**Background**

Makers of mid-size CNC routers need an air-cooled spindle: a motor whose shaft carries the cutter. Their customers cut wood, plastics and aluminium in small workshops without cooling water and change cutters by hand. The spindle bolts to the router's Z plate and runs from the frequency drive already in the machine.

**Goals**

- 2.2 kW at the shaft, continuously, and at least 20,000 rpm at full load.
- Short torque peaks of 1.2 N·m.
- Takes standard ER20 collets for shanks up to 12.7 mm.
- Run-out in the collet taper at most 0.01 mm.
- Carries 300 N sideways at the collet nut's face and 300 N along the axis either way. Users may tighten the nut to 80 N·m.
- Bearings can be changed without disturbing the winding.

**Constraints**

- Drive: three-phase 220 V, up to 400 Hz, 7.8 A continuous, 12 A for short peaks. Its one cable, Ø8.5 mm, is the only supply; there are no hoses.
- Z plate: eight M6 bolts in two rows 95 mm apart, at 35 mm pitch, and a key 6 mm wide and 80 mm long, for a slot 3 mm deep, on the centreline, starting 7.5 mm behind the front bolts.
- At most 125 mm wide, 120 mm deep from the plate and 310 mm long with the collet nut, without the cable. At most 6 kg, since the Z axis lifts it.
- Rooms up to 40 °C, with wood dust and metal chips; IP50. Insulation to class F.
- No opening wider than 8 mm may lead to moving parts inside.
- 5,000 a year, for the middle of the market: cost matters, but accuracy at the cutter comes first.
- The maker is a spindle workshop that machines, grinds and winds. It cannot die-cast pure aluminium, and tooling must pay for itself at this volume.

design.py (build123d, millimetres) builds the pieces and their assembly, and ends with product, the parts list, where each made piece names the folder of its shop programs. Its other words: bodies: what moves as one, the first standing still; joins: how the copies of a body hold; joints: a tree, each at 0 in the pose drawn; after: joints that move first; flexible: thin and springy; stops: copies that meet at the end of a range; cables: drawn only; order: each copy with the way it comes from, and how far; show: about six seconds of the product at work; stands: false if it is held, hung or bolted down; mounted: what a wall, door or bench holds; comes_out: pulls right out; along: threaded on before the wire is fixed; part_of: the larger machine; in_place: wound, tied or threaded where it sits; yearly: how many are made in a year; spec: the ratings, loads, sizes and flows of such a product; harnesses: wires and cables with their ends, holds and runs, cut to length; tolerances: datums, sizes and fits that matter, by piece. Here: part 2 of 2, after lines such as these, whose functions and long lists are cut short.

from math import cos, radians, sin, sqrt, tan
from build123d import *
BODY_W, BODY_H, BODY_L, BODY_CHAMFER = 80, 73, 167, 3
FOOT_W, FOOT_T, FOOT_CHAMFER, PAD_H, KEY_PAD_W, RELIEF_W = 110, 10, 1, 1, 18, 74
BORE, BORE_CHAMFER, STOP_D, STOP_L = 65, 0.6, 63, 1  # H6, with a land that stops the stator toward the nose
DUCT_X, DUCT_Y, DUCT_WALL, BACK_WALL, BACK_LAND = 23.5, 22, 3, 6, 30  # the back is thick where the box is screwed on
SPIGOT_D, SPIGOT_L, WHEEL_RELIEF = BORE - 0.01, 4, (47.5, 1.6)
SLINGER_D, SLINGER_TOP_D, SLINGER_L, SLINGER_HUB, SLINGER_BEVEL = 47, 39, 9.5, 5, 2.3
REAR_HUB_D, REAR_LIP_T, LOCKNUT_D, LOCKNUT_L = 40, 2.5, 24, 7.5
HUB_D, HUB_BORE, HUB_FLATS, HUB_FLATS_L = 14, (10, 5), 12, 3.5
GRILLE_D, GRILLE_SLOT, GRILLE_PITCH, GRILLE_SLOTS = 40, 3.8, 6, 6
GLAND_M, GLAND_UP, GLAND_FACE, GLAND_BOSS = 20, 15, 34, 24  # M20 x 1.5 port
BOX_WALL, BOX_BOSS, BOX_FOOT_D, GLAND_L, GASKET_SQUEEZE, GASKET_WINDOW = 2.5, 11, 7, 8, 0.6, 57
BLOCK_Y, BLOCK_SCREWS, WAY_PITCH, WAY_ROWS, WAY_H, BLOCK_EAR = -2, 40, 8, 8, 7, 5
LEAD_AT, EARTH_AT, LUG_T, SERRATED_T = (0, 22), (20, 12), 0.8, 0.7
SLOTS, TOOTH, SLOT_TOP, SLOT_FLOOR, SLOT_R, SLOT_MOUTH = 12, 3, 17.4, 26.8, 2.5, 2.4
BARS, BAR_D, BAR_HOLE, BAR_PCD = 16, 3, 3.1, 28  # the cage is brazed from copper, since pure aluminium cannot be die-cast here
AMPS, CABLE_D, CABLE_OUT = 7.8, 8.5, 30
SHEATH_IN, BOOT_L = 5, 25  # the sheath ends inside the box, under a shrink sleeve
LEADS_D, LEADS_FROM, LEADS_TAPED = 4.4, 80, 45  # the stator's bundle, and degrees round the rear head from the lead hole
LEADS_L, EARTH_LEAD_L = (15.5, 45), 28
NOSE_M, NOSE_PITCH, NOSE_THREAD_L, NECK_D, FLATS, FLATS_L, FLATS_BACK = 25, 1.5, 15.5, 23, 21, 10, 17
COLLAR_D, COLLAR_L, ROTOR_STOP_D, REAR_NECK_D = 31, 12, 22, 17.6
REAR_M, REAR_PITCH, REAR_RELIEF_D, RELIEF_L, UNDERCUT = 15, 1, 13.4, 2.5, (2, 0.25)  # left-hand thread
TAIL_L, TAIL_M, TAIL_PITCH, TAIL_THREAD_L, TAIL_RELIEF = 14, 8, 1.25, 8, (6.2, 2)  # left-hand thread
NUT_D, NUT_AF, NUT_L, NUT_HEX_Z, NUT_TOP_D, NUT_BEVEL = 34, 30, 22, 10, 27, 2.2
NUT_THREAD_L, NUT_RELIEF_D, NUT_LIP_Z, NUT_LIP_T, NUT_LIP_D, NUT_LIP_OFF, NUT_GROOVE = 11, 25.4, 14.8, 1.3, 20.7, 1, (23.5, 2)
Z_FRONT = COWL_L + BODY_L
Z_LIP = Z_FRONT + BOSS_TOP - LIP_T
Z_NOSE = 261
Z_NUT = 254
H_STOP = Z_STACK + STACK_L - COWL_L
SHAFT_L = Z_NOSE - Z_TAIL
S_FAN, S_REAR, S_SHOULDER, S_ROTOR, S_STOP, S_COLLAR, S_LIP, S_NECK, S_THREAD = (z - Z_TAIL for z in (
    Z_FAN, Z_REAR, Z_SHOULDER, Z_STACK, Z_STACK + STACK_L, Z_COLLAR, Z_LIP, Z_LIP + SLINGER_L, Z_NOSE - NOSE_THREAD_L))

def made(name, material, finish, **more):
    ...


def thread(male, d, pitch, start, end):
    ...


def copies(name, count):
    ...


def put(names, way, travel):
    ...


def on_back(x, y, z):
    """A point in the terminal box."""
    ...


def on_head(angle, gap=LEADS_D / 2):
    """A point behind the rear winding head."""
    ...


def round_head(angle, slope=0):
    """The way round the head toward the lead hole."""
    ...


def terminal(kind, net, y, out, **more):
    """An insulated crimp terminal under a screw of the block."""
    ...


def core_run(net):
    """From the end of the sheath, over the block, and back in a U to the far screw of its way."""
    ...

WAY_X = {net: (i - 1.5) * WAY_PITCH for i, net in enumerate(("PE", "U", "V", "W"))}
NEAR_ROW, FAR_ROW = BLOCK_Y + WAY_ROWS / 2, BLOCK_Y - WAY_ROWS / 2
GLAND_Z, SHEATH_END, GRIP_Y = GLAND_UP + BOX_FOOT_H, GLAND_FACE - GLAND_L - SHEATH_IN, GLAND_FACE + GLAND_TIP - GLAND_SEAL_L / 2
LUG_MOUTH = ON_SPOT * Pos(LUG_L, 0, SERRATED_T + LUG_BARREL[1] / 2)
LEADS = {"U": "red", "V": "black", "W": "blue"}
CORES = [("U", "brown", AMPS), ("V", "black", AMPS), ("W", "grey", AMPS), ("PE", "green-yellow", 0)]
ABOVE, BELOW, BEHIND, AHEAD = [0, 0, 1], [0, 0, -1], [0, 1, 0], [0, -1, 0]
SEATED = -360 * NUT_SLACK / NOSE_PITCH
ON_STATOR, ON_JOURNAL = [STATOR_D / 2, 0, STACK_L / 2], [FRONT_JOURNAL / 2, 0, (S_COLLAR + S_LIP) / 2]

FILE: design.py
LOCKED = {"Shaft-1": ["Slinger nut-1", "Rear locknut-1", "Fan hub-1"], "Retainer-1": copies("Retainer screw", 4),
          "Housing-1": ["Set screw-1", *copies("Block screw", 2), *(name for kind in ("Front seat", "Rear seat", "Cowl", "Box") for name in copies(f"{kind} screw", 4))]}
BEARING_7005 = "angular contact ball bearing 7005 C 2RZ P4 DB, 25 x 47 x 12, greased, of a matched pair with light preload (60 N)"
BEARING_7002 = "angular contact ball bearing 7002 C 2RZ P4 DT, 15 x 32 x 9, greased, of a matched tandem pair"

product = {
    "name": "Air-cooled square CNC router spindle, 2.2 kW, ER20",
    "yearly": 5000,
    "pieces": {
        **made("Housing", "aluminium 6061-T6", "anodised aluminium"),
        **made("Front seat", "steel C45", "#94786a bronze"),  # bronze-toned nickel plate
        **made("Retainer", "steel C45", "blackened steel"),
        **made("Inner spacer", "bearing steel 100Cr6", "steel"),
        **made("Outer spacer", "bearing steel 100Cr6", "steel"),
        **made("Spring washer", "bearing steel 100Cr6", "steel"),
        **made("Slinger nut", "steel C45", "blackened steel", threads=[thread(False, NOSE_M, NOSE_PITCH, 0, SLINGER_L)]),
        **made("Rear locknut", "steel C45", "blackened steel", threads=[thread(False, REAR_M, REAR_PITCH, 0, LOCKNUT_L)]),  # left-hand
        **made("Rear seat", "steel C45", "blackened steel"),
        **made("Shaft", "case-hardening steel 20MnCr5", "steel", threads=[
            thread(True, NOSE_M, NOSE_PITCH, S_THREAD, SHAFT_L), thread(True, NOSE_M, NOSE_PITCH, S_LIP + RELIEF_L, S_NECK),
            thread(True, REAR_M, REAR_PITCH, S_FAN, S_REAR - RELIEF_L), thread(True, TAIL_M, TAIL_PITCH, 0, TAIL_THREAD_L)]),  # the last two are cut left-hand
        **made("Stator core", "electrical steel M270-35A", "steel"),
        **made("Slot liner", "aramid paper", "white plastic"),
        **made("Slot wedge", "pultruded GRP", "#c8c07a plastic"),  # class F, like the liners
        **made("Winding", "copper winding", "copper"),
        **made("Rotor core", "electrical steel M270-35A", "steel"),
        **made("Rotor bar", "copper ETP", "copper"),
        **made("End ring", "copper ETP", "copper"),
        **made("Fan hub", "steel C45", "blackened steel", threads=[thread(False, TAIL_M, TAIL_PITCH, HUB_BORE[1], TAIL_L)]),  # left-hand
        **made("Fan", "PA6-GF30", "black plastic"),
        **made("Cowl", "PA6-GF30", "black plastic"),
        **made("Terminal box", "PA6-GF30 V0", "black plastic"),
        **made("Gasket", "rubber NBR", "black rubber"),
        "Collet": {"bought": "ER20 collet, DIN 6499, for a 12.7 shank", "material": "steel", "finish": "steel"},
        "Collet nut": {"bought": "ER20 type A clamping nut, DIN 6499, M25 x 1.5, balanced for 24,000 rpm", "material": "steel", "finish": "blackened steel",
                       "threads": [thread(False, NOSE_M, NOSE_PITCH, 0, NUT_THREAD_L)]},
        "Front bearing inner": {"bought": BEARING_7005, "material": "steel", "finish": "steel", "grams": 30},
        "Front bearing outer": {"bought": BEARING_7005, "material": "steel", "finish": "steel", "grams": 48},
        "Rear bearing inner": {"bought": BEARING_7002, "material": "steel", "finish": "steel", "grams": 10},
        "Rear bearing outer": {"bought": BEARING_7002, "material": "steel", "finish": "steel", "grams": 20},
        "Wave spring": {"bought": "bearing preload wave spring 31.7 x 25 x 0.4, free height 3.8, 89 N at 2", "material": "spring steel", "finish": "blackened steel", "flexible": True},
        "Set screw": {"bought": "dog point set screw ISO 4028 M5 x 8", "material": "steel", "finish": "blackened steel", "threads": [thread(True, 5, 0.8, 0, -5.5)]},
        "Front seat screw": {"bought": "ISO4762 M4x16", "finish": "blackened steel"},
        "Retainer screw": {"bought": "ISO4762 M3x35", "finish": "blackened steel"},
        "Rear seat screw": {"bought": "ISO4762 M3x12", "finish": "blackened steel"},
        "Cowl screw": {"bought": "ISO4762 M4x12", "finish": "blackened steel"},
        "Box screw": {"bought": "ISO4762 M4x16", "finish": "blackened steel"},
        "Block screw": {"bought": "ISO4762 M3x10"},
        "Earth screw": {"bought": "ISO4762 M4x8", "finish": "zinc steel"},
        "Earth washer": {"bought": "serrated lock washer DIN 6798, 4.3 x 8", "material": "steel", "finish": "zinc steel"},
        "Earth lug": {"bought": "ring terminal 4.3 for 1.5 mm2", "material": "copper", "finish": "tin"},
        "Terminal block": {"bought": "barrier terminal block, 4 ways, M3 screws, 450 V 15 A", "material": "PA6", "finish": "white plastic", "grams": 18},
        "Grommet": {"bought": "rubber grommet for a 10 hole in a 4.5 wall, bore 7", "material": "rubber", "finish": "black rubber"},
        "Hot sign": {"bought": "self-adhesive polyester sign, hot surface, ISO 7010 W017, 25 side, for 120 C", "material": "PET", "finish": "#f2b800 plastic", "grams": 0.1},
        "Cable gland": {"bought": "cable gland M20 x 1.5 for 6 to 12 mm", "material": "PA6", "finish": "black plastic", "grams": 11,
                        "threads": [thread(True, GLAND_M, 1.5, 0, -GLAND_L)]},
    },
    "tolerances": {
        "Housing": {"features": [{"at": [BORE / 2, 0, z], "size": "H6"} for z in (H_STOP / 2, BODY_L - SPIGOT_L)]},
        "Stator core": {"datums": [ON_STATOR], "features": [{"at": ON_STATOR, "size": [0, 0.008]}]},
        # The front pair is picked by its marked bores to be 0.001 to 0.004 tight, so that its preload stays light
        "Shaft": {"datums": [ON_JOURNAL, [COLLAR_D / 2 - 1, 0, S_COLLAR]], "features": [{"at": ON_JOURNAL, "size": [-0.006, 0]}]},
    },
    "bodies": {
        "frame": ["Housing-1"],
        "rotor": ["Shaft-1", "Rotor core-1", *copies("Rotor bar", BARS), *copies("End ring", 2), "Inner spacer-1", "Slinger nut-1", "Rear locknut-1", "Fan hub-1", "Fan-1",
                  *copies("Front bearing inner", 2), *copies("Rear bearing inner", 2)],
        "nut": ["Collet nut-1", "Collet-1"],  # the collet hangs in the nut, and stops turning with it once it seats
    },
    "joins": [
        ["Stator core-1", "Housing-1", "press"], ["Rotor core-1", "Shaft-1", "press"],  # both are shrunk together hot
        *[[name, other, "braze"] for name in copies("Rotor bar", BARS) for other in copies("End ring", 2)],
        ["Fan-1", "Fan hub-1", "overmould"],
        *[[name, "Shaft-1", "press"] for name in copies("Front bearing inner", 2) + copies("Rear bearing inner", 2)],
        *[[name, other, "glue"] for name in copies("Slot liner", SLOTS) for other in ("Stator core-1", "Winding-1")],  # impregnating varnish
        *[[name, "Winding-1", "glue"] for name in copies("Slot wedge", SLOTS)],  # impregnating varnish
        *[[name, other, "glue"] for other, names in LOCKED.items() for name in names],  # medium thread locker, which a key undoes
        ["Grommet-1", "Housing-1", "snap"], ["Collet-1", "Collet nut-1", "snap"],
        ["Hot sign-1", "Housing-1", "glue"],  # its own adhesive
    ],
    "joints": [
        {"name": "spindle", "type": "hinge", "on": "frame", "moves": "rotor", "at": [0, 0, Z_LIP], "axis": ABOVE},
        # The collet is drawn rigid, so the range ends where it seats; closing it by its full 1 mm takes three more turns,
        # for which slits, lip and thread have room
        {"name": "nut", "type": "screw", "on": "rotor", "moves": "nut", "at": [0, 0, Z_NUT], "axis": ABOVE, "pitch": NOSE_PITCH,
         "range": [SEATED, 360 * (Z_NOSE - Z_NUT) / NOSE_PITCH], "comes_out": True},
    ],
    "stops": [{"joint": "nut", "at": SEATED, "between": ["Collet-1", "Shaft-1"]}],
    "harnesses": [
        # The leads are brazed to the coils' ends and taped down before the stator is impregnated; the star point lies in the head
        {"name": "Stator leads", "after": "Grommet-1",
         "ends": {"winding": {"on": "Winding-1", "by": "lead", "at": on_head(LEADS_FROM, 0), "out": round_head(LEADS_FROM, -0.3)},
                  "block": terminal("ring", "V", NEAR_ROW, BELOW, after="Block screw-2", pins={net: on_back(WAY_X[net], NEAR_ROW, WAY_H) for net in LEADS})},
         "holds": {"tape": {"by": "tape", "on": "Winding-1", "at": on_head(LEADS_TAPED), "along": round_head(LEADS_TAPED)}},
         "runs": [["winding", LEADS_L[0], "tape", LEADS_L[1], on_head(LEADS_TAPED / 3), on_back(*LEAD_AT, -BACK_WALL), on_back(*LEAD_AT, 0), "block"]],
         "wires": [[net, f"winding.{net}", f"block.{net}", f"1.5 mm2 PTFE 600 V {colour}", AMPS] for net, colour in LEADS.items()]},
        # It is connected first, and the stator's leads arch over it
        {"name": "Earth lead", "after": "Earth screw-1",
         "ends": {"housing": {"on": "Earth screw-1", "drawn": "Earth lug-1", "by": "ring M4", "at": list(LUG_MOUTH.position), "out": list(LUG_MOUTH.x_axis.direction)},
                  "block": terminal("ring", "PE", NEAR_ROW, BELOW, after="Block screw-2")},
         "runs": [["housing", EARTH_LEAD_L, "block"]],
         "wires": [["PE", "housing.1", "block.1", "1.5 mm2 PTFE 600 V green-yellow"]]},
        # The router's cable goes on to its frequency drive, which has the fuses, switch and overload protection
        # It is connected with the box pushed back along it, and the gland is tightened last; the screen's sleeved tail shares the earth's fork
        {"name": "Drive cable", "after": "Gasket-1",
         "ends": {"drive": {"by": "open", "at": on_back(0, GRIP_Y + CABLE_OUT, GLAND_Z), "out": ABOVE},
                  "sheath": {"by": "strip", "at": on_back(0, SHEATH_END, GLAND_Z), "along": ABOVE},
                  **{net: terminal("fork", net, FAR_ROW, ABOVE) for net in WAY_X}},
         "holds": {"gland": {"by": "Cable gland-1", "at": on_back(0, GRIP_Y, GLAND_Z), "along": ABOVE, "after": "Box screw-4"},
                   "boot": {"at": on_back(0, SHEATH_END + BOOT_L, GLAND_Z), "along": ABOVE}},
         "runs": [["drive", CABLE_OUT, "gland", GRIP_Y - SHEATH_END - BOOT_L, "boot"], {"via": ["boot", BOOT_L, "sheath"], "cover": "shrink"}, *map(core_run, WAY_X)],
         "cables": [{"kind": "4x1.5 screened chain cable 600 V", "d": CABLE_D, "from": "drive", "to": "sheath",
                     "cores": [[net, net, net, colour, amps] for net, colour, amps in CORES]}],
         "wires": [*[[net, f"sheath.{net}", f"{net}.1", f"1.5 mm2 flex {colour}", amps] for net, colour, amps in CORES],
                   ["PE", "sheath.screen", "PE.1", "0.75 mm2 flex green-yellow"]]},
    ],
    "order": [
        {"put": ["Housing-1"]},
        {"group": "stator", "steps": [{"put": ["Stator core-1"]}, put(copies("Slot liner", SLOTS), ABOVE, 100),
                                      {"put": ["Winding-1"], "in_place": "wound"}, put(copies("Slot wedge", SLOTS), ABOVE, 115)]},
        put(["@stator"], BELOW, 160), put(["Set screw-1"], AHEAD, 12), put(["Grommet-1"], BEHIND, 10),
        {"group": "rotor", "steps": [{"put": ["Rotor core-1"]}, put(copies("Rotor bar", BARS), ABOVE, 105), put(["End ring-1"], BELOW, 10), put(["End ring-2"], ABOVE, 10)]},
        # The spindle is balanced as it stands here, on its own bearings, and goes in and out in one piece
        {"group": "spindle", "steps": [
            {"put": ["Shaft-1"]}, put(["@rotor"], BELOW, 170), put(["Rear bearing outer-1", "Rear bearing inner-1"], BELOW, 45),
            put(["Rear bearing outer-2", "Rear bearing inner-2"], BELOW, 35), put(["Rear locknut-1"], BELOW, 25),
            put(["Retainer-1"], ABOVE, 80), put(["Front bearing outer-2", "Front bearing inner-2"], ABOVE, 70), put(["Outer spacer-1", "Inner spacer-1"], ABOVE, 60),
            put(["Front bearing outer-1", "Front bearing inner-1"], ABOVE, 55), put(["Front seat-1"], ABOVE, 75), put(copies("Retainer screw", 4), ABOVE, 42),
            put(["Slinger nut-1"], ABOVE, 42)]},
        put(["@spindle"], ABOVE, 195), put(copies("Front seat screw", 4), ABOVE, 25),
        {"group": "tail", "steps": [{"put": ["Rear seat-1"]}, put(["Wave spring-1"], ABOVE, 25), put(["Spring washer-1"], ABOVE, 25)]},
        put(["@tail"], BELOW, 45), put(copies("Rear seat screw", 4), BELOW, 15),
        {"group": "fan", "steps": [{"put": ["Fan hub-1"]}, put(["Fan-1"], BELOW, 16)]},  # the fan is moulded in its place
        put(["@fan"], BELOW, 16),
        put(["Cowl-1"], BELOW, 30), put(copies("Cowl screw", 4), BELOW, 40),
        put(["Earth washer-1"], BEHIND, 10), put(["Earth lug-1"], BEHIND, 10), put(["Earth washer-2"], BEHIND, 10), put(["Earth screw-1"], BEHIND, 15),
        put(["Terminal block-1"], BEHIND, 10), put(copies("Block screw", 2), BEHIND, 20),
        {"group": "box", "steps": [{"put": ["Terminal box-1"]}, put(["Cable gland-1"], BELOW, 12)]},
        put(["Gasket-1"], BEHIND, 15), put(["@box"], BEHIND, 30), put(copies("Box screw", 4), BEHIND, 40),
        put(["Hot sign-1"], BEHIND, 10),
        {"group": "chuck", "steps": [{"put": ["Collet nut-1"]}, put(["Collet-1"], BELOW, 25)]},  # it is tilted over the lip until it clicks
        put(["@chuck"], ABOVE, 20),
    ],
    "show": [{"move": {"nut": 1080}, "seconds": 1}, {"move": {"nut": SEATED}, "seconds": 1.5}, {"move": {"spindle": 2160}, "seconds": 3.5, "steady": True}],
    "stands": False,
    "mounted": ["Housing-1"],
    "part_of": "CNC router",
    "spec": {
        "volts": 220, "watts": 2200, "ip": 50, "size": [FOOT_W, None, Z_NUT + NUT_L], "grams": 5000,
        "mates": [["Shaft-1", "ER20 chuck"], ["Collet-1", "ER20 collet"], ["Collet nut-1", "ER20 nut"], ["Housing-1", "Z plate, eight M6 at 35 x 95, key 6"],
                  ["Shaft-1", "shaft seat 7005"], ["Front seat-1", "housing seat 7005"], ["Shaft-1", "shaft seat 7002"], ["Rear seat-1", "housing seat 7002"]],
        "flows": [{"of": "air", "in": [10, GRILLE_PITCH / 2, 1.5], "out": [35.4, -28, Z_FRONT - 1]}],
        "loads": [{"on": "Collet nut-1", "newtons": 300, "way": [1, 0, 0], "at": [0, 0, Z_NUT + NUT_L]},
                  {"on": "Collet nut-1", "newtons": 300, "way": BELOW}, {"joint": "spindle", "newton_metres": 1.2}, {"joint": "nut", "newton_metres": 80}],
    },
}
